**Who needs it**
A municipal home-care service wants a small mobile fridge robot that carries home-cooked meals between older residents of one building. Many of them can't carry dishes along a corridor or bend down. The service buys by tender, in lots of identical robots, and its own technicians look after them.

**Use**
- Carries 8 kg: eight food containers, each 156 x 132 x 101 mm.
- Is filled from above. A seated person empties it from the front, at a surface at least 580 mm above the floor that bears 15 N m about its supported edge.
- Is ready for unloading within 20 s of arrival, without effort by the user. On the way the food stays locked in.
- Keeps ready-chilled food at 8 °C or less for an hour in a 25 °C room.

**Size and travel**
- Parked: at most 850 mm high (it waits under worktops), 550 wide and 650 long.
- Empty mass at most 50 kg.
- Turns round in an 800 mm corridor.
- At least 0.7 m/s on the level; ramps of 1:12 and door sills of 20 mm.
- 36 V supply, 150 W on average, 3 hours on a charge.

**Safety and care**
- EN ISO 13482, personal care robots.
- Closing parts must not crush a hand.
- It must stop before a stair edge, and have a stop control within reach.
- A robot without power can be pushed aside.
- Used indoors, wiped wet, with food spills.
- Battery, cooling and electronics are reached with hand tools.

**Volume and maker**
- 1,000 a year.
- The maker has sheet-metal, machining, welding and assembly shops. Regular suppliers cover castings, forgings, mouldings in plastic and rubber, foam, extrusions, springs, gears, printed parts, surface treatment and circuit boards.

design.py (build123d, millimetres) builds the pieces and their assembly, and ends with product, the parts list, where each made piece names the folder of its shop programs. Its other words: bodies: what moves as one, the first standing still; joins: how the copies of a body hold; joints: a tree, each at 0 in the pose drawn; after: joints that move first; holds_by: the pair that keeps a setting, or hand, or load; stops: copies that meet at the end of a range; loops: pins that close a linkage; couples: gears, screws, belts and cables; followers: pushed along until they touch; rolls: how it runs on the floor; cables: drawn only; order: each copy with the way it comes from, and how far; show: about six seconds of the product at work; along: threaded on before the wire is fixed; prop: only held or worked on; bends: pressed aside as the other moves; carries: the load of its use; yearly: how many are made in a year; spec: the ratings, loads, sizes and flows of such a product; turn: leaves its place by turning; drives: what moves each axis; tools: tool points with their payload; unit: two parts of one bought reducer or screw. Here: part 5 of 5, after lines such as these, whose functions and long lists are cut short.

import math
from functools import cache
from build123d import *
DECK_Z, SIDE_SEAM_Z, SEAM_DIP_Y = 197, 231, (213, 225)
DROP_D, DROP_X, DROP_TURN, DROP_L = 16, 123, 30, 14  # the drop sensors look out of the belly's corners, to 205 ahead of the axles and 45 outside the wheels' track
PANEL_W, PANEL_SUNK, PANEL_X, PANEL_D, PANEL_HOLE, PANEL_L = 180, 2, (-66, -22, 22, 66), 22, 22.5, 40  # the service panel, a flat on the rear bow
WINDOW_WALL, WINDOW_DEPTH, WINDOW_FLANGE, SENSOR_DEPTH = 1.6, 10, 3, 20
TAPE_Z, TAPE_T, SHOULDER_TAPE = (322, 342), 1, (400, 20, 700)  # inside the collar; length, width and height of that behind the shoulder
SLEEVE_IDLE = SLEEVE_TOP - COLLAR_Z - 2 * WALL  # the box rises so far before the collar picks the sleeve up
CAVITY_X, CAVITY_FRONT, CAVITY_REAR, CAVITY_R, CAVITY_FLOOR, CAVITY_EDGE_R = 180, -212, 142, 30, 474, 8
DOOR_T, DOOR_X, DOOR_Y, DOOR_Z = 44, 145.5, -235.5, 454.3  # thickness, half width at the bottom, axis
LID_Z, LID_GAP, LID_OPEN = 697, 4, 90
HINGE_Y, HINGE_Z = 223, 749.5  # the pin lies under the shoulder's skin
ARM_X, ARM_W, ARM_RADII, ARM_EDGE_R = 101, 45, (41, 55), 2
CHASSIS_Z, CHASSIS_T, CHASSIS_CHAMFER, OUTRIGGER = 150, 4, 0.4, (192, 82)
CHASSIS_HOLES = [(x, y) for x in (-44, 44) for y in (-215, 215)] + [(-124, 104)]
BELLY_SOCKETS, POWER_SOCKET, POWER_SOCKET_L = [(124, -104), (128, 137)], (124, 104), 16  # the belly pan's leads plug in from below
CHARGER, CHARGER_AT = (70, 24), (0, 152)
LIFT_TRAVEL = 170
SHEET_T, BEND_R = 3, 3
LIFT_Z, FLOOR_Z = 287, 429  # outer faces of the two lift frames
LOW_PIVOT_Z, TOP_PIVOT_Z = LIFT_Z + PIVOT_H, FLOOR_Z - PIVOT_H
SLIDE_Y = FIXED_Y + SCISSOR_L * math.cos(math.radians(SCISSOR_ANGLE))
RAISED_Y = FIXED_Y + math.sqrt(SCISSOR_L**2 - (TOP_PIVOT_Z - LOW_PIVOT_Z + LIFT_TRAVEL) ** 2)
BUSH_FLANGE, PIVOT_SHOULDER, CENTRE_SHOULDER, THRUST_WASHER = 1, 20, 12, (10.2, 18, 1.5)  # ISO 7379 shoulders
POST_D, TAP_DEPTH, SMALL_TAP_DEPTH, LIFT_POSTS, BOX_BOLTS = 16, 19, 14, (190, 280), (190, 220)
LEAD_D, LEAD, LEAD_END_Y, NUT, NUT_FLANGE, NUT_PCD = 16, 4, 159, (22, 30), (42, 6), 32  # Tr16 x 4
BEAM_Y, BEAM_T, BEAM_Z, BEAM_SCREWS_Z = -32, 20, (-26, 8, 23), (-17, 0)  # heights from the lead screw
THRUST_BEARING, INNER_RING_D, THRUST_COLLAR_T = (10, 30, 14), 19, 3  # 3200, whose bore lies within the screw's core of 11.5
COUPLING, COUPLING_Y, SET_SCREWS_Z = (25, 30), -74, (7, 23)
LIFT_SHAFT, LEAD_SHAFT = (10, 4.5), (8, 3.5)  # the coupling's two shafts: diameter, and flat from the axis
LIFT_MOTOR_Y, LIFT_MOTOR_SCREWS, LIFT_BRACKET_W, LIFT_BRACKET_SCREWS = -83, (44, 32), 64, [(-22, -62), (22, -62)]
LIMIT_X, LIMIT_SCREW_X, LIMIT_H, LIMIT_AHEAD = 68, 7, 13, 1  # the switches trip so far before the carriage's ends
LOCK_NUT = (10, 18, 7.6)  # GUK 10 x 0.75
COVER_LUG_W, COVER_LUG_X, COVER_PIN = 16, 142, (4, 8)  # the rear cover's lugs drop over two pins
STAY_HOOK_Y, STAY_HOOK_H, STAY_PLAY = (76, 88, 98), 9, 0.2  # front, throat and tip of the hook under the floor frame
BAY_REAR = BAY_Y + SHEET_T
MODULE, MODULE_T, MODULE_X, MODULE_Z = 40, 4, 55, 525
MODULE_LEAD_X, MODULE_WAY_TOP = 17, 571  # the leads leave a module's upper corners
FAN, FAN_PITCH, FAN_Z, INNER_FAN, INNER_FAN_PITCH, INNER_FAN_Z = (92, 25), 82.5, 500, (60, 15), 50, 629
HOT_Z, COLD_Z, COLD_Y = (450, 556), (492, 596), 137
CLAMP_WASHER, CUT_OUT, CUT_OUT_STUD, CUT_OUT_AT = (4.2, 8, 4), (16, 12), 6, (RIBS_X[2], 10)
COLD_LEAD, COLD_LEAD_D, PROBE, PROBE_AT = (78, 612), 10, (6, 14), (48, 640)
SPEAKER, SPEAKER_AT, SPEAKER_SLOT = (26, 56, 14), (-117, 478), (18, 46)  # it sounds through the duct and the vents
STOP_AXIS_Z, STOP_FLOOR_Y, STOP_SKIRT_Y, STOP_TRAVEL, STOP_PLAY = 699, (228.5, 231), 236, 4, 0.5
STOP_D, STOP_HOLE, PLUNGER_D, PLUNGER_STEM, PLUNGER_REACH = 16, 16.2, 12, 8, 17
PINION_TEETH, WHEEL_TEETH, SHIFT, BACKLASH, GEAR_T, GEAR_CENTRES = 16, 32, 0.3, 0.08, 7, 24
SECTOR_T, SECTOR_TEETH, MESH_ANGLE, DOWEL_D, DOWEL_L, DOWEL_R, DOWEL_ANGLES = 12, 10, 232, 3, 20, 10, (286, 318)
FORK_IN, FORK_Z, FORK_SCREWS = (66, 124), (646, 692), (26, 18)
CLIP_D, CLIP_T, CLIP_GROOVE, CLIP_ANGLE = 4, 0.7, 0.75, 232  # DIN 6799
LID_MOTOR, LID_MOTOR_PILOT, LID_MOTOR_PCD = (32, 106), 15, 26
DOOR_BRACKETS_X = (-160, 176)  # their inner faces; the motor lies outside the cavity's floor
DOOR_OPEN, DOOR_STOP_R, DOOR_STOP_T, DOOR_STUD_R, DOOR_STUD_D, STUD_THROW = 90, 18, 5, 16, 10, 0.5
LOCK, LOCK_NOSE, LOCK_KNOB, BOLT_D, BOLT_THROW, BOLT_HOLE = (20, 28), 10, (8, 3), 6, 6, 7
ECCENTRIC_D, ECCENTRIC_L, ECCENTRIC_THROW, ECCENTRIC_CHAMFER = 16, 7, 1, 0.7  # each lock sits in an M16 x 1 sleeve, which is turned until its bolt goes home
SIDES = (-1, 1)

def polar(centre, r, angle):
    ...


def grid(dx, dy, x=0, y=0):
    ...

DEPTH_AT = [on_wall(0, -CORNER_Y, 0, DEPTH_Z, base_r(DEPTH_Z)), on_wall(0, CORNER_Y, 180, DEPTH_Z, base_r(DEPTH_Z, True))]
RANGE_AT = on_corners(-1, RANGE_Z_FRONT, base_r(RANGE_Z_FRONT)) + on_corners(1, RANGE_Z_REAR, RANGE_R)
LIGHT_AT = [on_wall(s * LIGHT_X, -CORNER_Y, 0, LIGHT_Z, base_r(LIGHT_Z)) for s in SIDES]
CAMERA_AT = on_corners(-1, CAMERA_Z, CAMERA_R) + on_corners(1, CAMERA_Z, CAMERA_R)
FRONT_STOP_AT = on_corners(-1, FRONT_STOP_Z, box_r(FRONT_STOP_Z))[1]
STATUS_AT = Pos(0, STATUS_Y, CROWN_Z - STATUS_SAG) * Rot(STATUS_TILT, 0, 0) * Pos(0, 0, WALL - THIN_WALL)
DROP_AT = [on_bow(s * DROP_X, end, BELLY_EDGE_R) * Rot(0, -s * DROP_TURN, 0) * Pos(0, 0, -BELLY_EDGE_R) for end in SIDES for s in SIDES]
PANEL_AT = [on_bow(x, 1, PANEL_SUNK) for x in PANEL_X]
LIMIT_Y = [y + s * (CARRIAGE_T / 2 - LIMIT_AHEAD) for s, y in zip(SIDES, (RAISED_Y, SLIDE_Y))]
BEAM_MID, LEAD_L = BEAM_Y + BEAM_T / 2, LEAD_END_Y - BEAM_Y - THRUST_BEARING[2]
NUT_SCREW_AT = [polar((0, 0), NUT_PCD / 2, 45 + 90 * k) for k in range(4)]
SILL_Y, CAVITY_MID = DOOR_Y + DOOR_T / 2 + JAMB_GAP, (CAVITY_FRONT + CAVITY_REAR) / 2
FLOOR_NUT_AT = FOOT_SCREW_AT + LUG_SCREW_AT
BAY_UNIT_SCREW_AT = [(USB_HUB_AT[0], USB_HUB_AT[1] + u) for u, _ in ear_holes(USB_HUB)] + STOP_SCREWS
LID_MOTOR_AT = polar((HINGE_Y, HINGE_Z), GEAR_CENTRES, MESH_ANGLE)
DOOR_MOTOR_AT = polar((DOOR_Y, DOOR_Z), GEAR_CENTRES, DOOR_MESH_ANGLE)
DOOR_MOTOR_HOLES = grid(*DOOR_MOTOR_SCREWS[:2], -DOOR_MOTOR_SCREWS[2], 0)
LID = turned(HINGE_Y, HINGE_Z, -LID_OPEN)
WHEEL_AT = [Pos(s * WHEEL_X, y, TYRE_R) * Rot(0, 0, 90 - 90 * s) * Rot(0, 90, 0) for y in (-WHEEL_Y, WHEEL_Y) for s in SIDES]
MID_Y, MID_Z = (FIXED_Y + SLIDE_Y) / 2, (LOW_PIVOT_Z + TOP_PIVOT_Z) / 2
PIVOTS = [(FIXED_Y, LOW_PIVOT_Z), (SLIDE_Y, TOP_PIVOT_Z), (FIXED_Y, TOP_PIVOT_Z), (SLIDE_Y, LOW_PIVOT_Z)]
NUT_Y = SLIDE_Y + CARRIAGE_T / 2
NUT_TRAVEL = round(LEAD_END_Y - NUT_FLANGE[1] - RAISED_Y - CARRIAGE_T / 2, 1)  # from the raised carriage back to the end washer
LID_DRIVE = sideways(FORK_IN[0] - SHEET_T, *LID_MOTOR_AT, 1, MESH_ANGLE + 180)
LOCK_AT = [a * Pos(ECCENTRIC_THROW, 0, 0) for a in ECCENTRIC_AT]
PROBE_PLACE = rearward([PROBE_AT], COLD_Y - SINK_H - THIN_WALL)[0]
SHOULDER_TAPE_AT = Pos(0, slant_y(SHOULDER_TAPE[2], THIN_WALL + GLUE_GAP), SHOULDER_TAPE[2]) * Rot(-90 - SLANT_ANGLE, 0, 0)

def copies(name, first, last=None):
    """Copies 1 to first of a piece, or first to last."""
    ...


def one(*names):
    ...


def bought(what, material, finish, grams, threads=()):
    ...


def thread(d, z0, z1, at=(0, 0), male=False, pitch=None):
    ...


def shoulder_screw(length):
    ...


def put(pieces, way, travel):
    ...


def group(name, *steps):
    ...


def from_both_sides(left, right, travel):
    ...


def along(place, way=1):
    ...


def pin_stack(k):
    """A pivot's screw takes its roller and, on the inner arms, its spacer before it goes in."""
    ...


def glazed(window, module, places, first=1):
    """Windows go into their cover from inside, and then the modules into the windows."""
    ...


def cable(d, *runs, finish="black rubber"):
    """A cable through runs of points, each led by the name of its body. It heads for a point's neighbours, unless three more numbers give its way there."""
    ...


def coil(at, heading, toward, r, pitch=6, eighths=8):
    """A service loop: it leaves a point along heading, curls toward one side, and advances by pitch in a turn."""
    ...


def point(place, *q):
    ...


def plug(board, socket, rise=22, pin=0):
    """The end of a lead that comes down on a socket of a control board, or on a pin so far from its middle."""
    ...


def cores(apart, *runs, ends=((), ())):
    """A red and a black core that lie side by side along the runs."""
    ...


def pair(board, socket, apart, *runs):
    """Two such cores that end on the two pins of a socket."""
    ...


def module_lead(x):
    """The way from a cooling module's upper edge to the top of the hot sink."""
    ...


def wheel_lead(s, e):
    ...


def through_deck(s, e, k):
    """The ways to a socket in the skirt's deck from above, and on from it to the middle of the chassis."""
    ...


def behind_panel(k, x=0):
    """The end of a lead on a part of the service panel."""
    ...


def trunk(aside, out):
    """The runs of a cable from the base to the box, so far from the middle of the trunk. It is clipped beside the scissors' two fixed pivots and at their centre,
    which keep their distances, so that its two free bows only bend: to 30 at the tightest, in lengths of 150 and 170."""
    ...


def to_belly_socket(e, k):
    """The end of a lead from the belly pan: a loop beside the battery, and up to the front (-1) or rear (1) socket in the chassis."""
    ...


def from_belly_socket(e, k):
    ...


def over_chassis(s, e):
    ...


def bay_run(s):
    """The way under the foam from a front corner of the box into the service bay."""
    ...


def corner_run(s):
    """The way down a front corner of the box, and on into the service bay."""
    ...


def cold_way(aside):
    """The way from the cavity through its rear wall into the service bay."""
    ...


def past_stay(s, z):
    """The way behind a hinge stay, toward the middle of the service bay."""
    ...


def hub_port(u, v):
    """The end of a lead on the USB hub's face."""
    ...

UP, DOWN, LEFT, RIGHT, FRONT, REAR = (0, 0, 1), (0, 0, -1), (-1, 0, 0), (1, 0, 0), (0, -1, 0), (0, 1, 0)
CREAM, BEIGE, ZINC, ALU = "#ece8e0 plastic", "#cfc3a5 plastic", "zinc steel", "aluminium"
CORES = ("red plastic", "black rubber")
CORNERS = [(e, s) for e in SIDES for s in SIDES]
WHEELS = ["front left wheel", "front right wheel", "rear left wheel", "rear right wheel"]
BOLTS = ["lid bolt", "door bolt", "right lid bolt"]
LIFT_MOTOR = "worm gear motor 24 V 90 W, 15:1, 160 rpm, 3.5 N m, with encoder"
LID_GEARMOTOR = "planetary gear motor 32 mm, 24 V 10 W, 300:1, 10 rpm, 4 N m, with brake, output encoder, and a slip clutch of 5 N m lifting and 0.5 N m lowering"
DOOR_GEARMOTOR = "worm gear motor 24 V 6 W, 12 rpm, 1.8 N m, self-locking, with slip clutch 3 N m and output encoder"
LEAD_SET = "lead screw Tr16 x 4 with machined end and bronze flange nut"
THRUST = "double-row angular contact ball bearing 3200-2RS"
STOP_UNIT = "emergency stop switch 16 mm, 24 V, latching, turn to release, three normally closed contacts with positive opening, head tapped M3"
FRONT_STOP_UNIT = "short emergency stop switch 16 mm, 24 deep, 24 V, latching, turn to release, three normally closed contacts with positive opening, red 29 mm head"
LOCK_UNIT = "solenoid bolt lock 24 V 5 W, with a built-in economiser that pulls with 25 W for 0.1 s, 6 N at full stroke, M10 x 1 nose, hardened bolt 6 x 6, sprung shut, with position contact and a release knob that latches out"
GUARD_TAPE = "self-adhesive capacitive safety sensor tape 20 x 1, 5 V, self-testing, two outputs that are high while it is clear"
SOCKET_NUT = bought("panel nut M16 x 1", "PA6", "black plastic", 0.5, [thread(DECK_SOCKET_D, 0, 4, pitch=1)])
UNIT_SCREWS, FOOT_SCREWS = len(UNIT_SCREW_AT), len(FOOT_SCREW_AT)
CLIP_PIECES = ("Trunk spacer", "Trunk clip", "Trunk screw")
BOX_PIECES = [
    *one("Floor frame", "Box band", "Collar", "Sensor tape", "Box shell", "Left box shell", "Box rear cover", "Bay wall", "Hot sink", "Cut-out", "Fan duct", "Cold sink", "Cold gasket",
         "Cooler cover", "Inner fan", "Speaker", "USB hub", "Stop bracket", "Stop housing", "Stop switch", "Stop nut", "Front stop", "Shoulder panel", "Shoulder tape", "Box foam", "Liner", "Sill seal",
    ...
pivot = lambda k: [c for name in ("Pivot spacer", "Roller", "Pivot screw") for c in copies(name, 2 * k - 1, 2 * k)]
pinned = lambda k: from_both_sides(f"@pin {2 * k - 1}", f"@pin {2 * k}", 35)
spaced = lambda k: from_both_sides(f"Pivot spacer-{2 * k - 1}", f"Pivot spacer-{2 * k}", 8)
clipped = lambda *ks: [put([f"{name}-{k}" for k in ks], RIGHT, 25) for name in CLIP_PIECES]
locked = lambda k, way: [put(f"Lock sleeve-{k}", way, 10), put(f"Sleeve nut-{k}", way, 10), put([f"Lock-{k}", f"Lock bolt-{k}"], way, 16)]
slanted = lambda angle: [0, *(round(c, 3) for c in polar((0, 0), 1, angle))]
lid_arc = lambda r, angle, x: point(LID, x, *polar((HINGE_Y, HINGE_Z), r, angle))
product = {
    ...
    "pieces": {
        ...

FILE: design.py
        "Pivot bush": bought("flanged polymer bush 10 x 12 x 5", "acetal (POM)", "#55585c plastic", 0.4),
        "Thrust washer": bought("polymer thrust washer 10 x 18 x 1.5", "acetal (POM)", "#55585c plastic", 0.4),
        "Door bush": bought("flanged bronze bush 10 x 12 x 5", "sintered bronze", "bronze", 1.7),
        "Door stud": bought("eccentric stud M6 x 14, head 10 x 6, throw 0.5, with hexagon socket in its end", "alloy steel 42CrMo4", ZINC, 7, [thread(6, -2, -14, male=True, pitch=1)]),
        "Clamp washer": bought("insulating spacer 4.2 x 8 x 4", "PA6-GF30", "black plastic", 0.2),
        "Small grommet": bought("split rubber grommet 8 x 12, for a 3 mm wall", "rubber", "black rubber", 0.5),
        "Trunk grommet": bought("split rubber grommet 16 x 24, for a 3 mm wall", "rubber", "black rubber", 1.8),
        "Trunk clip": bought("rubber-lined P-clip DIN 3016 13 x 12", "aluminium 5052-H32", "black rubber", 3),
        "Trunk spacer": bought("spacer 4.2 x 8 x 15", "aluminium 6061-T6", ALU, 1.5),
        "Chassis grommet": bought("rubber grommet 16 x 24, for a 4 mm wall", "rubber", "black rubber", 2),
        "Sensor tape": bought(GUARD_TAPE, "PET", "black plastic", 35),
        "Shoulder tape": bought(GUARD_TAPE, "PET", "black plastic", 10),
        "Lid stop pin": bought("spring pin ISO 8752 5 x 65", "spring steel", "blackened steel", 6.2),
        "Lock nut": bought("self-locking bearing nut GUK 10 x 0.75", "steel C45", ZINC, 8, [thread(10, 0, LOCK_NUT[2], pitch=0.75)]),
        "Hinge spacer": bought("nylon spacer 5.2 x 9 x 12", "PA6", "white plastic", 0.6),
        "Pivot screw": shoulder_screw(PIVOT_SHOULDER),
        "Centre screw": shoulder_screw(CENTRE_SHOULDER),
        "Lead screw": bought(LEAD_SET, "steel C45", "steel", 250,
                             [thread(10, -THRUST_BEARING[2], -THRUST_BEARING[2] - 10, male=True, pitch=0.75), thread(6, LEAD_L, LEAD_L - SMALL_TAP_DEPTH, pitch=1)]),
        "End washer": bought("washer 6.4 x 20 x 2", "mild steel S235", ZINC, 4.4),
        "Thrust collar": bought("ground spacer ring 10 x 18 x 3", "steel C45", "steel", 4),
        "Lead nut": bought(LEAD_SET, "phosphor bronze", "bronze", 95, [thread(5, NUT_FLANGE[1], 0, q) for q in NUT_SCREW_AT]),
        "Thrust outer ring": bought(THRUST, "bearing steel 100Cr6", "steel", 33),
        "Thrust inner ring": bought(THRUST, "bearing steel 100Cr6", "steel", 18),
        "Coupling": bought("flexible jaw coupling 25 x 30, bores 10 and 8 with set screws, 5 N m", "aluminium 7075-T6", ALU, 33,
                           [{**thread(5, 0, 0), "from": [0, COUPLING[0] / 2, z], "to": [0, d / 2, z]} for z, (d, _) in zip(SET_SCREWS_Z, (LIFT_SHAFT, LEAD_SHAFT))]),
        "Lift motor": bought(LIFT_MOTOR, "aluminium A380", "#4a4c50 paint", 1000, [thread(5, 0, -10, q) for q in grid(*LIFT_MOTOR_SCREWS)]),
        "Lift motor shaft": bought(LIFT_MOTOR, "steel C45", "steel", 26),
        "Lid motor": bought(LID_GEARMOTOR, "steel C45", "steel", 340, [thread(3, 0, -6, polar((0, 0), LID_MOTOR_PCD / 2, 45 + 90 * k)) for k in range(4)]),
        "Lid motor shaft": bought(LID_GEARMOTOR, "steel C45", "steel", 5.2),
        "Door motor": bought(DOOR_GEARMOTOR, "zinc", ZINC, 160, [thread(3, 0, -6, q) for q in DOOR_MOTOR_HOLES]),
        "Door motor shaft": bought(DOOR_GEARMOTOR, "steel C45", "steel", 5.2),
        "Limit switch": bought("flat inductive proximity switch 5 V, factor 1, range 8 mm on aluminium", "PBT-GF30", "#e0b020 plastic", 12),
        "Cooling module": bought("thermoelectric module 40 x 40, 12 V 3 A, sealed, with thermistor", "ceramic", "white plastic", 22),
        "Cut-out": bought("bimetal thermal cut-out 75 C, normally closed, 24 V 10 A, with M4 stud", "bakelite", "black plastic", 6, [thread(4, 0, -CUT_OUT_STUD, male=True)]),
        "Lock": bought(LOCK_UNIT, "steel C45", ZINC, 52, [thread(LOCK_NOSE, 0, ECCENTRIC_L, male=True, pitch=1)]),
        "Lock bolt": bought(LOCK_UNIT, "stainless steel 420", "stainless steel", 10),
        "Sleeve nut": bought("thin lock nut M16 x 1, 3 thick", "steel C45", ZINC, 2.7, [thread(ECCENTRIC_D, 0, 3, pitch=1)]),
        "Air probe": bought("NTC air temperature probe 10 k, 6 mm, sealed", "stainless steel 304", "stainless steel", 2),
        "Wick": bought("evaporator felt 10 x 24 x 17", "felt", "white plastic", 1),
        "Hot fan": bought("fan 92 x 25, 24 V 2 W", "PBT-GF30", "black plastic", 95),
        "Inner fan": bought("fan 60 x 15, 24 V 1 W", "PBT-GF30", "black plastic", 35),
        "Speaker": bought("boxed speaker 8 ohm 2 W, with self-adhesive gasket", "ABS", "black plastic", 25),
        "Stop switch": bought(STOP_UNIT, "PA6", "black plastic", 15, [thread(STOP_D, 0, -10, male=True, pitch=1)]),
        "Stop plunger": bought(STOP_UNIT, "PA6", "black plastic", 2, [thread(3, PLUNGER_REACH, PLUNGER_REACH - 8)]),
        "Front stop": bought(FRONT_STOP_UNIT, "PA6", "black plastic", 12),
        "Front stop head": bought(FRONT_STOP_UNIT, "PA6", "#c1121c plastic", 5),
        "Cap screw": bought("shoulder screw 4 x 3, M3, hexagon socket", "stainless steel 304", "#c1121c paint", 1.1, [thread(3, 0, -6, male=True)]),
        "Stop nut": SOCKET_NUT,
        "Lid buffer": bought("self-adhesive bevelled rubber buffer 25 x 6 x 5.5", "rubber", "#f2f2f2 plastic", 1),
        "Container": {**bought("food container 1.3 l", "copolyester", "clear", 110), "prop": True},
        "Container lid": {**bought("clip lid for food container", "PP", "#2b2b28 plastic", 45), "prop": True},
    },
    "bodies": {
        "base": [],
        **{wheel: [f"Hub rotor-{k}", f"Tyre-{k}", f"Wheel cap-{k}"] for k, wheel in enumerate(WHEELS, 1)},
        "inner arms": [*copies("Scissor arm", 2), *copies("Pivot bush", 6), "Cross rod-2", "Cross rod-4", *copies("Centre screw", 2), *copies("Thrust washer", 2), *pivot(2)],
        "outer arms": [*copies("Scissor arm", 3, 4), *copies("Pivot bush", 7, 12), *[f"{name}-2" for name in CLIP_PIECES]],
        "carriage": ["Carriage-1", *pivot(4)],
        "nut": one("Lead nut", "Nut shoe") + copies("Nut screw", 4),
        "lead screw": one("Lead screw", "Thrust collar", "Thrust inner ring", "Lock nut", "Coupling", "Lift motor shaft", "End washer", "End screw") + copies("Set screw", 2),
        "box": BOX_PIECES + pivot(3),
        "sleeve": one("Lift sleeve"),
        "lid": [*one("Lid panel", "Lid foam", "Lid shell", "Lid gasket", "Lid sector", "Status bar", "Status strip"),
                *copies("Hinge arm", 2), *copies("Sector dowel", 2), *copies("Lid spar", 2), *copies("Spar nut", 8), *copies("Lid screw", 8), *copies("Lid buffer", 2)],
        "lid pinion": ["Lid motor shaft-1", "Pinion-1"],
        "door": [*one("Door skin", "Door liner", "Door cap", "Door foam", "Door shaft", "Door gear", "Door stop"), *copies("Door lever", 2)],
        "door pinion": ["Door motor shaft-1", "Pinion-2"],
        "lid bolt": ["Lock bolt-1"],
        "door bolt": ["Lock bolt-2"],
        "right lid bolt": ["Lock bolt-3"],
        "stop button": one("Stop plunger", "Stop cap", "Cap screw") + copies("Guide pin", 2),
        "front stop button": one("Front stop head"),
    },
    "joins": [
        *[[f"Wheel cap-{k}", f"Hub rotor-{k}", "glue"] for k in range(1, 5)],
        *[[c, "Belly pan-1", "glue"] for c in one("Charging block") + copies("Drop sensor", 4)],
        *[[c, "Base shell-1", "glue"] for c in ["Depth window-1", *copies("Range window", 2), *copies("Light bar", 2)]],
        *[[c, "Base rear cover-1", "glue"] for c in ["Depth window-2", *copies("Range window", 3, 4)]],
        *[[c, "Left box shell-1", "glue"] for c in ["Camera window-1", *copies("Shell lug", 2)]],
        *[[c, "Box shell-1", "glue"] for c in ["Camera window-2", "Front stop-1", *copies("Shell lug", 3, 4)]],
        *[[c, "Box rear cover-1", "glue"] for c in ["Stop housing-1", *copies("Camera window", 3, 4), *copies("Cover lug", 2)]],
        *[[f"Pivot spacer-{k}", "Cross rod-3" if k < 7 else "Carriage-1", "glue"] for k in range(5, 9)],
        *[[f"{module}-{k}", f"{window}-{k}", "glue"] for module, window, n in
          (("Depth camera", "Depth window", 2), ("Range sensor", "Range window", 4), ("Camera", "Camera window", 4), ("Light strip", "Light bar", 2), ("Status strip", "Status bar", 1)) for k in range(1, n + 1)],
        # Bushes and spring pins are sold oversize, and drawn as fitted
        *[[c, f"Scissor arm-{k // 3 + 1}", "press"] for k, c in enumerate(copies("Pivot bush", 12))],
        ["Door bush-1", "Door stop bracket-1", "press"], ["Door bush-2", "Door motor bracket-1", "press"],
        *[[f"Lid stop pin-{k}", f"Hinge fork-{k}", "press"] for k in (1, 2)],
        *[[c, sheet, "press"] for name, n, sheet in (("Bracket nut", 2, "Lift frame-1"), ("Box nut", 4, "Lift frame-2"), ("Floor nut", len(FLOOR_NUT_AT), "Floor frame-1"),
                                                     ("Cover pin", 2, "Floor frame-1"), ("Fork nut", 8, "Bay wall-1"), ("Housing nut", 2, "Stop bracket-1"), ("Guide pin", 2, "Stop cap-1"))
          for c in copies(name, n)],
        *[[c, "Chassis-1", "snap"] for c in copies("Chassis grommet", len(CHASSIS_HOLES))],
        *[[c, f"Lid spar-{k // 4 + 1}", "press"] for k, c in enumerate(copies("Spar nut", 8))],
        ["Trunk grommet-1", "Floor frame-1", "snap"], ["Small grommet-1", "Bay wall-1", "snap"],
        ["Drip tray-1", "Floor frame-1", "rests"], ["Wick-1", "Drip tray-1", "glue"], ["Air probe-1", "Cooler cover-1", "glue"],
        ["Battery pad-1", "Chassis-1", "glue"], ["Bay foam-1", "Bay wall-1", "glue"], ["Bay foam-2", "Bay foam-1", "glue"],
        ["Sensor tape-1", "Collar-1", "glue"], ["Shoulder tape-1", "Shoulder panel-1", "glue"], ["Speaker-1", "Fan duct-1", "glue"],
        # Liner and foam are one tub, which stands on the floor frame and is pinned by the cold blocks; without them it lifts out.
        ["Liner-1", "Box foam-1", "glue"], ["Box foam-1", "Floor frame-1", "rests"],
        *[[c, "Liner-1", "glue"] for c in ["Sill seal-1", *copies("Jamb seal", 2)]],
        *[[c, f"Hinge pin-{k // 2 + 1}", "snap"] for k, c in enumerate(copies("Hinge clip", 4))],
        # The gears are driven by their flats, and held along their shafts by retaining compound.
        ["Pinion-1", "Lid motor shaft-1", "glue"], ["Pinion-2", "Door motor shaft-1", "glue"], ["Door gear-1", "Door shaft-1", "glue"],
        *[[c, seat, "press"] for c in copies("Sector dowel", 2) for seat in ("Hinge arm-2", "Lid sector-1")],
        # The gasket is left loose over the lid's screws, where it folds back for the key
        *[[c, "Lid panel-1", "glue"] for c in one("Lid foam", "Lid shell", "Lid gasket") + copies("Lid buffer", 2)],
        ["Status bar-1", "Lid shell-1", "glue"], *[[c, "Lid foam-1", "glue"] for c in copies("Lid spar", 2)],
        # Stop and levers are clocked to the shaft's flat in a jig; the eccentric stud takes up what is left.
        *[[c, "Door shaft-1", "weld"] for c in ["Door stop-1", *copies("Door lever", 2)]],
        *[[c, "Door skin-1", "glue"] for c in one("Door liner", "Door cap") + copies("Door lever", 2)],
        ["Door foam-1", "Door liner-1", "glue"],
        *[[f"Container-{k}", "Liner-1" if k < 5 else f"Container lid-{k - 4}", "rests"] for k in range(1, 9)],
        *[[f"Container lid-{k}", f"Container-{k}", "rests"] for k in range(1, 9)],  # clipped on
    ],
    # The lid stands open at 0 and is shut at the end of its range; the door is shut and bolted at 0.
    "joints": [
        *[{"name": wheel, "type": "hinge", "on": "base", "moves": wheel, "at": list(a.position), "axis": RIGHT} for wheel, a in zip(WHEELS, WHEEL_AT)],
        {"name": "lift", "type": "slide", "on": "base", "moves": "box", "at": [0, 0, FLOOR_Z], "axis": UP, "range": [0, LIFT_TRAVEL]},
        {"name": "sleeve", "type": "slide", "on": "base", "moves": "sleeve", "at": [0, 0, DECK_Z], "axis": UP, "range": [0, LIFT_TRAVEL - SLEEVE_IDLE]},
        {"name": "inner arms", "type": "hinge", "on": "base", "moves": "inner arms", "at": [0, *PIVOTS[0]], "axis": RIGHT},
        {"name": "outer arms", "type": "hinge", "on": "inner arms", "moves": "outer arms", "at": [0, MID_Y, MID_Z], "axis": RIGHT},
        {"name": "carriage", "type": "slide", "on": "base", "moves": "carriage", "at": [0, *PIVOTS[3]], "axis": FRONT, "range": [0, round(SLIDE_Y - RAISED_Y, 1)]},
        # The nut only pushes. It runs on alone when something holds the box up, and stays behind when the box of a dead robot is lifted by hand.
        {"name": "nut", "type": "slide", "on": "carriage", "moves": "nut", "at": [0, NUT_Y, LOW_PIVOT_Z], "axis": REAR, "range": [0, NUT_TRAVEL], "after": {"lift": LIFT_TRAVEL},
         "holds_by": ["Lead nut-1", "Lead screw-1"]},
        {"name": "lead screw", "type": "hinge", "on": "base", "moves": "lead screw", "at": [0, BEAM_Y, LOW_PIVOT_Z], "axis": REAR},
        {"name": "lid", "type": "hinge", "on": "box", "moves": "lid", "at": [0, HINGE_Y, HINGE_Z], "axis": RIGHT, "range": [0, LID_OPEN]},
        {"name": "lid pinion", "type": "hinge", "on": "box", "moves": "lid pinion", "at": [FORK_IN[0], *LID_MOTOR_AT], "axis": RIGHT},
        {"name": "door", "type": "hinge", "on": "box", "moves": "door", "at": [0, DOOR_Y, DOOR_Z], "axis": RIGHT, "range": [0, DOOR_OPEN], "after": {"door bolt": BOLT_THROW}},
        {"name": "door pinion", "type": "hinge", "on": "box", "moves": "door pinion", "at": [DOOR_BRACKETS_X[1], *DOOR_MOTOR_AT], "axis": RIGHT},
        *[{"name": bolt, "type": "slide", "on": "box", "moves": bolt, "at": point(a, 0, 0, 0), "axis": along(a), "range": [0, BOLT_THROW], "after": {"lid": LID_OPEN}}
          for bolt, a in zip(BOLTS[::2], LOCK_AT[::2])],
        {"name": "door bolt", "type": "slide", "on": "box", "moves": "door bolt", "at": point(LOCK_AT[1], 0, 0, 0), "axis": LEFT, "range": [0, BOLT_THROW]},
        {"name": "stop button", "type": "slide", "on": "box", "moves": "stop button", "at": [0, STOP_FLOOR_Y[1], STOP_AXIS_Z], "axis": FRONT, "range": [0, STOP_TRAVEL],
         "holds_by": ["Stop plunger-1", "Stop switch-1"]},
        {"name": "front stop button", "type": "slide", "on": "box", "moves": "front stop button", "at": point(FRONT_STOP_AT, 0, 0, 0), "axis": along(FRONT_STOP_AT, -1), "range": [0, STOP_TRAVEL],
         "holds_by": ["Front stop head-1", "Front stop-1"]},
    ],
    "stops": [{"joint": "lift", "at": 0, "between": ["Lift frame-2", "Lift frame-1"]}, {"joint": "lift", "at": LIFT_TRAVEL, "between": ["Roller-8", "Lift frame-1"]}]
    + [{"joint": "sleeve", "at": 0, "between": ["Lift sleeve-1", "Skirt-1"]}]
    + [{"joint": "nut", "at": at, "between": ["Lead nut-1", other]} for at, other in ((0, "Carriage-1"), (NUT_TRAVEL, "End washer-1"))]
    + [{"joint": "door", "at": at, "between": ["Door stop-1", "Door stud-1"]} for at in (0, DOOR_OPEN)]
    + [{"joint": "lid", "at": 0, "between": ["Hinge arm-2", "Lid stop pin-2"]}]
    + [{"joint": joint, "at": at, "between": [f"Lock bolt-{k}", f"Lock-{k}"]} for k, joint in enumerate(BOLTS, 1) for at in (0, BOLT_THROW)]
    + [{"joint": "stop button", "at": at, "between": ["Stop plunger-1", "Stop switch-1"]} for at in (0, STOP_TRAVEL)]
    + [{"joint": "front stop button", "at": at, "between": ["Front stop head-1", "Front stop-1"]} for at in (0, STOP_TRAVEL)],
    "followers": [{"joint": "sleeve", "between": ["Lift sleeve-1", "Collar-1"], "toward": -1}],
    "bends": [["Lid gasket-1", "Liner-1"], ["Lid gasket-1", "Door cap-1"], *[[seal, door] for seal in ["Sill seal-1", *copies("Jamb seal", 2)] for door in one("Door skin", "Door liner")]],
    "loops": [
        {"between": ["outer arms", "box"], "at": [0, *PIVOTS[2]], "axis": RIGHT},
        {"between": ["outer arms", "carriage"], "at": [0, *PIVOTS[3]], "axis": RIGHT},
        {"between": ["box", "inner arms"], "at": [0, *PIVOTS[1]], "axis": RIGHT, "type": "slot", "along": REAR},
    ],
    "couples": [
        {"follows": "lead screw", "drive": "carriage", "ratio": 360 / LEAD, "between": ["Lead screw-1", "Lead nut-1"], "unit": True},
        {"follows": "lid pinion", "drive": "lid", "ratio": -WHEEL_TEETH / PINION_TEETH, "between": ["Pinion-1", "Lid sector-1"]},
        {"follows": "door pinion", "drive": "door", "ratio": -WHEEL_TEETH / PINION_TEETH, "between": ["Pinion-2", "Door gear-1"]},
    ],
    "rolls": {"along": FRONT, "wheels": [[wheel, f"Tyre-{k}"] for k, wheel in enumerate(WHEELS, 1)]},
    "drives": [
        *[{"joint": wheel, "by": [f"Hub stator-{k}", f"Hub rotor-{k}"], "rated": 7, "peak": 18, "speed": 520, "brake": True} for k, wheel in enumerate(WHEELS, 1)],
        # Lift and door have no brakes of their own: their screw and worms lock themselves
        # The lift's force is that at its lowest, where it is least, and acts upward only; its speed is the mean over the stroke.
        {"joint": "lift", "by": one("Lift motor", "Lift motor shaft"), "rated": 500, "peak": 700, "speed": 15, "brake": True},
        {"joint": "lid", "by": one("Lid motor", "Lid motor shaft"), "rated": 7.5, "peak": 9.5, "speed": 30, "brake": True},
        {"joint": "door", "by": one("Door motor", "Door motor shaft"), "rated": 3.3, "peak": 5, "speed": 36, "brake": True},
        *[{"joint": joint, "by": [f"Lock-{k}", f"Lock bolt-{k}"], "rated": 6, "peak": 10, "speed": 100} for k, joint in enumerate(BOLTS, 1)],
    ],
    "tools": [{"on": "Liner-1", "at": [0, CAVITY_MID, CAVITY_FLOOR], "payload_kg": 8}],
    "carries": [{"on": ["Liner-1"], "newtons": 80}],
    # Supply rails
    #   36 V, 30 A: battery with its protection board -> 30 A fuse -> key switch -> contactor -> two wheel drivers; 2.5 mm2 cores, red plus, black minus.
    #   Fuse, key switch, brake release and charge socket are the service panel, under the rear of the skirt.
    #   42 V, 5 A: charging block or charge socket -> charge guard -> the battery's charge port. The guard's diodes keep both inlets dead.
    #   24 V, 10 A: converter, fed from the key switch -> computer, base board, and through the trunk the bay board. Each board has a 7.5 A fuse,
    #   and resettable fuses on its thin leads: 1.5 A for fans, lights, locks and stop loop together, and 0.5 A for the brake.
    #   24 V, 2 x 2 A: the brake buffer's own cells, kept charged from the base board's fans socket -> both wheel drivers' brake release inputs.
    #   5 V, 2 A and 3.3 V: made on each board for its sensors, encoders and logic; the sockets' 5 V has a resettable fuse of 1.1 A. The bay draws 1.2 A at most.
    # Loads, each on a multi-core lead with a keyed plug
    #   Hub motors (8 A peak), their encoders and brakes: wheel drivers, a lead through each hollow axle; the drivers hang on the base board's CAN bus.
    #   Brake release: a sprung key switch. One pole trips the safety relay; the other starts the brake buffer, which frees all four brakes for 60 s
    #   without battery or main fuse, so that a dead robot can be pushed. The third contact of either stop button ends that at once.
    #   Lift motor (6 A peak) and encoder: base board, motor A. Limit switches: switches. Contactor coil and safety relay: stop. Light bars: lights.
    #   Lidar modules and drop sensors: base board, sensors, each a node of the CAN bus. Depth cameras: the computer's USB.
    #   What is glued into the base's covers plugs into the four deck sockets, on leads whose loops let a cover rise 240.
    #   What sits in the belly pan plugs into the battery, the charge guard and three sockets under the chassis, on leads whose loops let the pan hang 150 lower.
    #   Lid motor (1.2 A peak), encoder and brake: bay board, motor A. Door motor (0.8 A peak) and encoder: motor B.
    #   The three locks (0.6 A, and 3 A for the first 0.1 s, while the lift stands): locks, on four cores each; their position contacts are in series, so that one missed bolt is reported.
    #   Cooling modules in series with the cut-out (3 A): bay board, power. Their thermistors, in series, and the air probe in the cavity: switches.
    #   Fans: fans. Status bar: lights. Speaker: speaker.
    #   Cameras: USB hub, fed from the bay board's sensors socket; its own lead runs in the trunk to the computer.
    #   Sensor tapes: the collar's to the base board and the shoulder's to the bay board, guard. Motor A can turn downward only while both outputs of
    #   that board's tape are high: a hand, a dead tape or a loose plug reverses lift or lid by a gate, without the controller.
    #   Stop buttons, rear and front: each latches, and two contacts of each, in series on a lead of their own, drop the safety relay, which stays off until both buttons are released and the key turned to reset.
    #   The relay drops the contactor and both boards' motor relays and bridges, so that all brakes apply; cooling goes on.
    # Leads that end on one socket are spliced into one plug
    # The leads of inner fan and air probe are sealed into the liner with putty
    "cables": [
        *[wheel_lead(s, e) for e in SIDES for s in SIDES],
        cable(4, ("base", (60, 125, 120), *coil((64, 155, 120), REAR, DOWN, 21, -7), *behind_panel(3, 4)), finish="red plastic"),
        cable(4, ("base", *behind_panel(3, -4)[::-1], (44, 180, 132), *behind_panel(2, 4)), finish="red plastic"),
        cable(4, ("base", *behind_panel(2, -4)[::-1], (34, 164, 137), (72, 142, 137), (104, 118, 128), *coil((112, 78, 124), FRONT, DOWN, 26, 10, 6), (124, 104, 128), (*POWER_SOCKET, CHASSIS_Z - 2)),
              finish="red plastic"),
        cable(4, ("base", (*POWER_SOCKET, CHASSIS_Z + POWER_SOCKET_L), (120, 100, 180), (96, 80, 184), (52, 62, 178), (46, 0, 176), (20, -8, 172), (0, -20, 170)), finish="red plastic"),
        cable(4, ("base", (0, -64, 172), (0, -81.5, 172)), finish="red plastic"),
        cable(4, ("base", (23, -30, 175), (32, -28, 175), (42, -10, 182), (42, 60, 184), (42, 81.5, 178)), finish="red plastic"),
        cable(4, ("base", (-45, 125, 120), (-50, 140, 120), (-100, 128, 124), (-124, 104, 146), (-122, 104, 164), (-100, 106, 176), (-65, 106, 174))),
        cable(4, ("base", (-45, 81.5, 172), (-45, -81.5, 172))),
        cable(4, ("base", (-23, -30, 178), (-36, -26, 178), (-50, 0, 180), (-54, 38, 180), (-75, 44, 176)), finish="red plastic"),
        cable(4, ("base", (-54, 81.5, 178), (-58, 70, 178), (-75, 64, 176))),
        cable(4, ("base", (0, CHARGER_AT[1], 71), *coil((0, CHARGER_AT[1], 100), UP, LEFT, 23), (0, 160, 134), (0, 174, 141))),
        cable(4, ("base", *behind_panel(0)[::-1], *coil((-68, 160, 126), FRONT, DOWN, 20), (-52, 146, 134), (-28, 148, 138), (-14, 161, 141), (-12, 174, 141))),
        cable(4, ("base", (12, 174, 141), (12, 160, 134), (12, 142, 118), (12, 125, 114))),
        *[cable(3, ("base", *behind_panel(n)[::-1], (PANEL_X[n] + 18, 160 - 4 * k, 130 + 4 * k), (84, 148 - 4 * k, 130), (114, 136 - 4 * k, 128), *to_belly_socket(1, k))) for k, n in enumerate((1, 2))],
        cable(3, ("base", *from_belly_socket(1, 1), (90, 84, 196), (36, 72, 190), (20, 66, 178), (20, 54, 174))),
        cable(2, ("base", *from_belly_socket(1, 0), (96, 124, 196), (40, 160, 193), (16, 176, 189), (14, 185, 180), (14, 194, 176))),
        cable(2, ("base", (7, 194, 176), (7, 185, 180), (7, 174, 190), (8, 84, 191), (8, 66, 178), (8, 54, 174))),
        cable(2, ("base", (0, 194, 176), (0, 185, 180), (2, 174, 190), (30, 70, 200), *plug(0, "fans"))),
        cable(3, ("base", (-7, 194, 166), (-7, 178.5, 166))),
        cable(3, ("base", (-14, 208, 184), (-14, 196, 189), (-16, 172, 190.5), (-36, 80, 192), (-44, -50, 190), (-36, -68, 180), (-34, -81.5, 178))),
        cable(4, ("base", (-112, 50, 185), (-112, 46, 200), (-110, 25, 209), (-108, 8, 203), (-108, 5, 193))),
        cable(5, ("base", (-75, 54, 176), (-60, 55, 182), (-30, 56, 197), (30, 10, 206), *plug(0, "supply", 26))),
        cable(3, ("base", (-68, 0, 182), (-40, 0, 186), (60, 2, 204), *plug(0, "bus"))),
        cable(3, ("base", (23, -46, 192), (45, -30, 200), *plug(0, "stop"))),
        cable(3, ("base", (28, 40, 174), (44, 40, 188), *plug(0, "stop", 28))),
        *[cable(3, ("base", (60, e * 110, 186), (62, e * 106, 198), (100, e * 40, 206), *plug(0, "bus"))) for e in SIDES],
        *[cable(2, ("base", point(a, 0, 0, DROP_L), point(a, 0, 0, DROP_L + 8), (s * 104, e * 216, 124), (s * 86, e * 208, 134), (s * 82, e * 164, 142),
                    *[(-56, e * 140, 144), (60, e * 136, 144)] * (s < 0), (104, e * 132, 136), *to_belly_socket(e, -1 - (s > 0)))) for (e, s), a in zip(CORNERS, DROP_AT)],
        *[cable(2, ("base", *from_belly_socket(e, -1), *over_chassis(1, e), *plug(0, "sensors"))) for e in SIDES],
        *[lead for e, a in zip(SIDES, DEPTH_AT) for over, under in [through_deck(-1, e, -1)] for lead in (
            cable(3, ("base", point(a, 25 * e, 0, -SENSOR_DEPTH), (-36, e * 226, 217), *coil((-84, e * 226, 216), LEFT, UP, 36, -6 * e), (-106, e * 220, 217), *over)),
            cable(3, ("base", *under, (-112, e * 84, 200), (-104, e * 20 - 30, 205), (-104, e * 10 - 30, 193))))],
        *[lead for (e, s), a in zip(CORNERS, RANGE_AT) for over, under in [through_deck(s, e, 1)] for lead in (
            cable(2, ("base", point(a, 0, 0, -SENSOR_DEPTH), point(a, 0, -2, -SENSOR_DEPTH - 8), *coil((s * 142, e * 208, 217), (-s, 0, 0), UP, 36, 5 * s * e), *over)),
            cable(2, ("base", *under, *over_chassis(s, e), *plug(0, "sensors"))))],
        *[core for s, a in zip(SIDES, LIGHT_AT) for over, under in [through_deck(s, -1, 0)] for core in (
            *cores(REAR, ("base", point(a, 0, -26.5, -9), (s * 77, -244, 228), *coil((s * 104, -234, 221), (s, 0, 0), UP, 34, -4 * s), *over)),
            *pair(0, "lights", RIGHT, ("base", *under, *over_chassis(s, -1))))],
        cable(5, ("base", (-72, -109, 316), (-70, -104, 296), (-66, -98, 272), (0, -70, 236), (110, -42, 212), *plug(0, "motor A", 26))),
        *[cable(2, ("base", (LIMIT_X, y + 8 * s, 296), (LIMIT_X, y + 26 * s, 294), (LIMIT_X, y + 42 * s, 280), (100, 45, 215), *plug(0, "switches"))) for y, s in zip(LIMIT_Y, (1, -1))],
        # The trunk is four continuous-flex cables: 24 V with the bus and the relays' feed, the cameras' USB, the stop loop, and the lead of the collar's tape.
        cable(7, ("base", *plug(0, "trunk", 30)[::-1], (84, -54, 214)), *trunk(0, -2.5), ("box", (146, 212, 530), *past_stay(1, 586), (60, 232, 626), *plug(1, "supply", 24))),
        cable(4, ("base", (-96, 12, 193), (-90, 10, 208), (0, -40, 222)), *trunk(3.6, 1.6), ("box", (156, 210, 540), *hub_port(0, -18))),
        cable(4, ("base", (0, 40, 182), (4, 34, 200), (60, -40, 224)), *trunk(-3.6, 1.6),
              ("box", (150, 216, 540), *past_stay(1, 608), (30, 216, 664), (14, 210, 678), (14, 202, 692), (STOP_D / 2, 201, STOP_AXIS_Z))),
        cable(3, ("base", *plug(0, "guard")[::-1], (116, 20, 206)), *trunk(0, 3.5)[:2], trunk(0, 3.5)[2][:4], ("box", (150, -90, 417), (172, -62, 412), (179, -48, 392), (180, -42, 354), (184, -40, TAPE_Z[1] - 4))),
        cable(4, ("box", point(LID_DRIVE, 0, 0, -LID_MOTOR[1]), (-52, 208, 728), (-57, 210, 708), (-56, 214, 668), (10, 218, 600), *plug(1, "motor A"))),

        cable(3, ("box", (191, -137.5, 450), (189, -132, 443), *bay_run(1), *past_stay(1, 574), *plug(1, "motor B"))),
        cable(3, ("box", point(FRONT_STOP_AT, 0, -STOP_D / 2, -16), *corner_run(1), *past_stay(1, 608), (30, 216, 664), (14, 210, 678), (14, 202, 692), (STOP_D / 2, 201, STOP_AXIS_Z))),
        *[cable(3, ("box", point(a, 0, -12, -16), point(a, s * 13, -60, -14), *corner_run(s), *way))
          for s, a, way in zip(SIDES, CAMERA_AT, ([*past_stay(-1, 566), *past_stay(1, 566)[::-1], *hub_port(-10, -6)], hub_port(10, -6)))],
        *[cable(3, ("box", point(a, 0, 0, -SENSOR_DEPTH), point(a, 0, -3, -SENSOR_DEPTH - 8), *way))
          for a, way in zip(CAMERA_AT[2:], ([*past_stay(-1, 636), *past_stay(1, 636)[::-1], *hub_port(-10, 10)], [(180, 210, 630), (192, 212, 590), (190, 218, 550), (176, 230, 546), (172, 234, 590), *hub_port(10, 10)]))],
        cable(2, ("box", *hub_port(-12, -18)[::-1], *past_stay(1, 596), (20, 220, 584), *plug(1, "sensors"))),
        cable(2, ("box", *module_lead(MODULE_X + MODULE_LEAD_X), (50, 214, 572), *plug(1, "power", pin=-2)), finish=CORES[0]),
        cable(2, ("box", *module_lead(-MODULE_X - MODULE_LEAD_X), (-50, 214, 572), *plug(1, "power", pin=2)), finish=CORES[1]),
        *[cable(2, ("box", *module_lead(s * (MODULE_X - MODULE_LEAD_X)), (CUT_OUT_AT[0] + s * CUT_OUT[0] / 2, BAY_REAR + CUT_OUT_AT[1], HOT_Z[1] + 9)), finish=colour) for s, colour in zip(SIDES, CORES)],
        *[cable(1.5, ("box", *module_lead(s * MODULE_X), (s * MODULE_X, 212, 568), *plug(1, "switches"))) for s in SIDES],
        cable(1.5, ("box", point(PROBE_PLACE, 0, 0, PROBE[1]), (52, 126, 638), (70, 128, 618), *cold_way(2), (60, 216, 596), *plug(1, "switches"))),
        cable(2, ("box", point(SHOULDER_TAPE_AT, -140, -6, TAPE_T), (-140, 188, 702), (-142, 196, 680), (-146, 212, 640), *past_stay(-1, 620), *plug(1, "guard"))),
        *[core for s in SIDES for core in pair(1, "fans", LEFT, ("box", (s * 40, 226, FAN_Z + FAN[0] / 2), (s * 38, 226, 570), (s * 20, 224, 630)))],
        *pair(1, "fans", UP, ("box", (INNER_FAN[0] / 2, 115, INNER_FAN_Z), (62, 117, 618), *cold_way(-1), (66, 212, 630))),
        *pair(1, "speaker", LEFT, ("box", (SPEAKER_AT[0], 230, SPEAKER_AT[1] + SPEAKER[1] / 2), (-116, 222, 540), (-90, 216, 630))),
        *[cable(3, ("box", *[point(a, r, 0, -20) for r in (LOCK[0] / 2, 24)], (s * 152, 216, 660), *past_stay(s, 648), *plug(1, "locks"))) for s, a in zip(SIDES, LOCK_AT[::2])],
        cable(3, ("box", *[point(LOCK_AT[1], *polar((0, 0), r, 215), -22) for r in (LOCK[0] / 2, 20)], (-194, -212, 443), (-195, -156, 442), (-188, -134, 441), *bay_run(-1), *past_stay(-1, 604), *plug(1, "locks"))),
        *pair(1, "lights", LEFT, ("lid", point(LID * STATUS_AT, -78, 0, -14), point(LID, -84, -158, 742), *[point(LID, -ARM_X, y, z) for y, z in ((-120, 733), (-80, 732), (118, 731), (168, 730), (178, 728))],
                                  point(LID, -94, 183, 728), point(LID, -77, 184, 728),
                                  *[lid_arc(r, a, ARM_W / 2 - ARM_X + 1.5) for r, a in ((45, 216), (48, 240), (48, 265), (47, 290), (32, 306), (19, 306))]),
              ("box", (-75, 222, 714), (-76, 212, 660), (-66, 216, 636))),
    ],
    "order": [
        {"put": ["Chassis-1"]}, put(copies("Chassis grommet", len(CHASSIS_HOLES)), UP, 8),
        put(["Power socket-1", *copies("Belly socket", 2)], DOWN, 20), put(["Panel nut-5", *copies("Belly nut", 2)], UP, 16),
        put(copies("Axle seat", 4), DOWN, 10), put(copies("Seat screw", 16), UP, 18),
        *[put([f"Hub stator-{k}", f"Hub rotor-{k}", f"Tyre-{k}"], DOWN, 30) for k in range(1, 5)],
        put(copies("Axle plate", 4), DOWN, 10), put(copies("Axle bolt", 16), DOWN, 22),
        put(copies("Wheel driver", 2) + one("Computer", "Converter", "Contactor", "Safety relay", "Brake buffer") + copies("Board spacer", 4), UP, 20),
        put("Control board-1", UP, 20), put(copies("Unit screw", UNIT_SCREWS) + copies("Computer screw", 4) + copies("Board screw", 4), UP, 15),
        put("Charge guard-1", DOWN, 20), put(copies("Unit screw", UNIT_SCREWS + 1, UNIT_SCREWS + 2), DOWN, 15),
        group("lead screw", one("Lead screw", "Lead nut"), put("Nut shoe-1", REAR, 10), put(copies("Nut screw", 4), REAR, 14), put("End washer-1", REAR, 10), put("End screw-1", REAR, 16)),
        group("carriage", "Carriage-1", *spaced(4), put("@lead screw", REAR, 220), put("Thrust collar-1", FRONT, 45)),
        group("screw drive", "Thrust beam-1", put(one("Thrust outer ring", "Thrust inner ring"), FRONT, 20), put("Bearing retainer-1", FRONT, 10),
              put(copies("Retainer screw", 2), FRONT, 12), put("@carriage", REAR, 60), put("Lock nut-1", FRONT, 30), put("Coupling-1", FRONT, 20)),
        group("lift motor", "Lift motor bracket-1", put(one("Lift motor", "Lift motor shaft"), FRONT, 30), put(copies("Lift motor screw", 4), REAR, 12)),
        *[group(f"arm {k}", f"Scissor arm-{k}", put(copies("Pivot bush", 3 * k - 2, 3 * k), RIGHT if k % 2 else LEFT, 6)) for k in range(1, 5)],
        *[group(f"centre {k}", f"Centre screw-{k}", put(f"Thrust washer-{k}", way, 28)) for k, way in ((1, RIGHT), (2, LEFT))],
        group("scissors", "Cross rod-4", *from_both_sides("@arm 1", "@arm 2", 10), *from_both_sides("@arm 3", "@arm 4", 10), *from_both_sides("@centre 1", "@centre 2", 28)),
        group("upper frame", "Lift frame-2", put(copies("Box nut", 4), DOWN, 4)),
        group("top rod", "Cross rod-3", *spaced(3)), *[pin_stack(k) for k in range(1, 9)],
        group("lift", "Lift frame-1", put(copies("Bracket nut", 2), DOWN, 4), put(copies("Lift post", 4), DOWN, 10),
              put(copies("Post screw", 4), UP, 18), put(copies("Limit switch", 2), UP, 20), put(copies("Limit screw", 4), UP, 18),
              put("@screw drive", UP, 60), *from_both_sides(["Beam screw-1", "Beam screw-3"], ["Beam screw-2", "Beam screw-4"], 18),
              {"put": ["@lift motor"], "path": [[0, -26, 0], [0, 0, 80]]}, put(copies("Bracket screw", 2) + copies("Set screw", 2), UP, 10), put("@scissors", UP, 120),
              *pinned(4), put("Cross rod-1", FRONT, 40), *pinned(1), put("Cross rod-2", UP, 40), put("@top rod", UP, 40), put("@upper frame", UP, 60), *pinned(2), *pinned(3),
              *clipped(1, 2, 3, 4, 5)),
        put("@lift", UP, 60), put(copies("Post screw", 5, 8), DOWN, 18),
        group("skirt", "Skirt-1", put(copies("Deck socket", 4), UP, 12), put(copies("Deck nut", 4), DOWN, 10)),
        put("@skirt", UP, 340), put(copies("Cover spacer", 6), UP, 50), put(copies("Skirt screw", 6), DOWN, 18),
        group("base shell", "Base shell-1", *glazed("Depth window", "Depth camera", DEPTH_AT[:1]), *glazed("Range window", "Range sensor", RANGE_AT[:2]), *glazed("Light bar", "Light strip", LIGHT_AT)),
        group("rear cover", "Base rear cover-1", *glazed("Depth window", "Depth camera", DEPTH_AT[1:], 2), *glazed("Range window", "Range sensor", RANGE_AT[2:], 3)),
        put("@base shell", UP, 240), put("@rear cover", UP, 240), put(copies("Well screw", 6), UP, 14),
        group("door shaft", "Door shaft-1", *from_both_sides("Door lever-1", "Door lever-2", 60), put("Door stop-1", LEFT, 16), put("Door gear-1", RIGHT, 18)),
        group("door", "Door skin-1", put("@door shaft", REAR, 50), put("Door foam-1", REAR, 45), put("Door liner-1", REAR, 30), put("Door cap-1", UP, 25)),
        group("left bracket", "Door stop bracket-1", put("Door bush-1", RIGHT, 6), put("Door stud-1", RIGHT, 16), put("Door stud nut-1", LEFT, 14), *locked(2, LEFT)),
        group("right bracket", "Door motor bracket-1", put("Door bush-2", LEFT, 6), put(one("Door motor", "Door motor shaft"), RIGHT, 15), put(copies("Door motor screw", 4), LEFT, 10), put("Pinion-2", LEFT, 12)),
        group("driven arm", "Hinge arm-2", put(copies("Sector dowel", 2), LEFT, 12), put("Lid sector-1", LEFT, 14)),
        group("left hinge", "Hinge fork-1", put("Hinge arm-1", UP, 60), put("Hinge spacer-1", UP, 20), put(["Hinge pin-1", "Lid stop pin-1"], LEFT, 70),
              put(copies("Hinge clip", 2), slanted(CLIP_ANGLE + 180), 8), *locked(1, LEFT)),
        group("right hinge", "Hinge fork-2", put(one("Lid motor", "Lid motor shaft"), LEFT, 15), put("Pinion-1", RIGHT, 12), put("Pinion bridge-1", RIGHT, 14), put(copies("Lid motor screw", 2), RIGHT, 20),
              put("@driven arm", slanted(MESH_ANGLE + 180), 80), put(["Hinge pin-2", "Lid stop pin-2"], RIGHT, 70), put(copies("Hinge clip", 3, 4), slanted(CLIP_ANGLE + 180), 8), *locked(3, RIGHT)),
        group("shoulder", "Shoulder panel-1", put("Shoulder tape-1", along(SHOULDER_TAPE_AT), 8),
              *[{**put(hinge, REAR, 90), "turn": {"at": [0, HINGE_Y, HINGE_Z], "axis": RIGHT, "angle": LID_OPEN}} for hinge in ("@left hinge", "@right hinge")]),
        group("stop bracket", "Stop bracket-1", put(copies("Housing nut", 2), FRONT, 4)), group("fan duct", "Fan duct-1", put("Speaker-1", FRONT, 8)),
        group("bay wall", "Bay wall-1", put(copies("Fork nut", 8), FRONT, 4), put("Hot sink-1", REAR, 10), put(copies("Sink screw", 4), FRONT, 12),
              put("Cut-out-1", UP, 10), put(copies("Cooling module", 2), FRONT, 8),
              put(copies("Hot fan", 2) + ["USB hub-1", *copies("Board spacer", 5, 8)], REAR, 10), put("Small grommet-1", REAR, 8),
              put("Control board-2", REAR, 10), put("@stop bracket", REAR, 10), put(copies("Bay screw", len(BAY_UNIT_SCREW_AT)) + copies("Board screw", 5, 8), REAR, 15),
              put("@fan duct", REAR, 20), put(copies("Fan screw", 8), REAR, 70),
              put("@shoulder", UP, 60), put(copies("Fork screw", 8), REAR, 10), put(copies("Shoulder panel screw", 2), FRONT, 8),
              put(copies("Hinge stay", 2), DOWN, 60), *from_both_sides(copies("Stay screw", 2), copies("Stay screw", 3, 4), 12), put("Bay foam-1", FRONT, 12), put("Bay foam-2", FRONT, 12)),
        group("left shell", "Left box shell-1", *glazed("Camera window", "Camera", CAMERA_AT[:1]), put(copies("Shell lug", 2), RIGHT, 10)),
        group("right shell", "Box shell-1", *glazed("Camera window", "Camera", CAMERA_AT[1:2], 2), put(copies("Shell lug", 3, 4), LEFT, 10),
              put(one("Front stop", "Front stop head"), along(FRONT_STOP_AT), 30)),
        group("collar", "Collar-1", put("Sensor tape-1", UP, 70)), group("drip tray", "Drip tray-1", put("Wick-1", UP, 12)),
        group("box", "Floor frame-1", put(copies("Floor nut", len(FLOOR_NUT_AT)), DOWN, 4), put(["Trunk grommet-1", *copies("Cover pin", 2)], UP, 8), put("@drip tray", UP, 10),
              {"put": ["@bay wall"], "path": [[0, STAY_HOOK_Y[1] - STAY_HOOK_Y[2] - 1, 0], [0, 0, 40]]}, put(copies("Foot screw", 4), UP, 12), put("@left bracket", UP, 10), put(copies("Foot screw", 5, 7), UP, 12),
              {"put": ["@door"], "path": [[12, 0, 0], [0, -60, 0]]}, put("@right bracket", RIGHT, 60), put(copies("Foot screw", 8, FOOT_SCREWS), UP, 12),
              *from_both_sides("@left shell", "@right shell", 100), put(copies("Lug screw", 4), UP, 10),
              put("Box band-1", DOWN, 20), put(copies("Collar spacer", 4), DOWN, 100), put(copies("Band screw", 4), UP, 18),
              put("Lift sleeve-1", DOWN, 100), put("@collar", DOWN, 200), put(copies("Collar screw", 4), DOWN, 18)),
        put("@box", UP, 250), put(copies("Box bolt", 4), UP, 14),
        group("tub", "Box foam-1", put("Liner-1", UP, 240)),
        put("@tub", UP, 270), put("Sill seal-1", UP, 240), put(copies("Jamb seal", 2), UP, 240),  # with the door let down
        put(copies("Cold block", 2), FRONT, 45), put("Cold gasket-1", FRONT, 10), put("Cold sink-1", FRONT, 10), put(copies("Clamp washer", 4), FRONT, 6), put(copies("Clamp screw", 4), FRONT, 92),
        group("cooler cover", "Cooler cover-1", put("Inner fan-1", REAR, 35), put(copies("Inner fan screw", 4), FRONT, 27), put(copies("Inner fan nut", 4), REAR, 12), put("Air probe-1", FRONT, 16)),
        {"put": ["@cooler cover"], "path": [[0, -48, 0], [0, 0, 220]]}, put(copies("Cover screw", 2), FRONT, 12),
        # The service bay stays open until all its leads are plugged in.
        group("stop switch", "Stop housing-1", put(one("Stop switch", "Stop plunger"), REAR, 36), put("Stop nut-1", FRONT, 45)),
        group("box rear cover", "Box rear cover-1", *glazed("Camera window", "Camera", CAMERA_AT[2:], 3), put(copies("Cover lug", 2), FRONT, 10), put("@stop switch", REAR, 75)),
        {"put": ["@box rear cover"], "path": [[0, 0, COVER_PIN[1] - SHEET_T + 0.5], [0, 100, 0]]}, put(copies("Housing screw", 2), REAR, 30),
        group("stop cap", "Stop cap-1", put(copies("Guide pin", 2), FRONT, 20)), put("@stop cap", REAR, 70), put("Cap screw-1", REAR, 16),
        group("lid shell", "Lid shell-1", *glazed("Status bar", "Status strip", [LID * STATUS_AT])),
        *[group(f"spar {k}", f"Lid spar-{k}", put(copies("Spar nut", 4 * k - 3, 4 * k), REAR, 4)) for k in (1, 2)],
        group("lid", "Lid panel-1", put("Lid foam-1", REAR, 40), put("@spar 1", REAR, 50), put("@spar 2", REAR, 50), put("@lid shell", REAR, 80), put(copies("Lid buffer", 2), FRONT, 5)),
        put("@lid", UP, 60), put(copies("Lid screw", 8), FRONT, 40), put("Lid gasket-1", FRONT, 10),
        put("Battery pad-1", DOWN, 20), put("Battery-1", DOWN, 20), put("Battery tray-1", DOWN, 70), put(copies("Tray screw", 4), DOWN, 10),
        group("belly", "Belly pan-1", put("Charging block-1", UP, 10), *[put(f"Drop sensor-{k}", along(a, -1), 18) for k, a in enumerate(DROP_AT, 1)],
              put(one("Charge socket", "Brake release", "Main switch", "Main fuse"), along(PANEL_AT[0], -1), 44), put(copies("Panel nut", 4), along(PANEL_AT[0]), 44)),
        put("@belly", DOWN, 100), put(copies("Belly screw", 8), DOWN, 10),
        *from_both_sides(["Wheel cap-1", "Wheel cap-3"], ["Wheel cap-2", "Wheel cap-4"], 12),
        *[put(copies(name, first, first + 3), UP, 230) for first in (1, 5) for name in ("Container", "Container lid")],
    ],
    "show": [
        {"move": {"lid": LID_OPEN}, "seconds": 1}, {"move": {"lid bolt": BOLT_THROW, "right lid bolt": BOLT_THROW}, "seconds": 0.1}, {"move": {"roll": 550}, "seconds": 1.3},
        {"move": {"lift": LIFT_TRAVEL}, "seconds": 1.2}, {"move": {"lid bolt": 0, "right lid bolt": 0, "door bolt": BOLT_THROW}, "seconds": 0.1}, {"move": {"door": DOOR_OPEN}, "seconds": 0.9},
        {"light": True, "seconds": 0.4}, {"move": {"door": 0, "lift": 0}, "seconds": 1}, {"move": {"door bolt": 0}, "seconds": 0.1}, {"move": {"lid": 0}, "seconds": 0.8},
    ],
    "spec": {"grams": 39000, "volts": 36, "watts": 150, "run_hours": 3, "loads": [{"joint": "door", "newton_metres": 15}]},
}
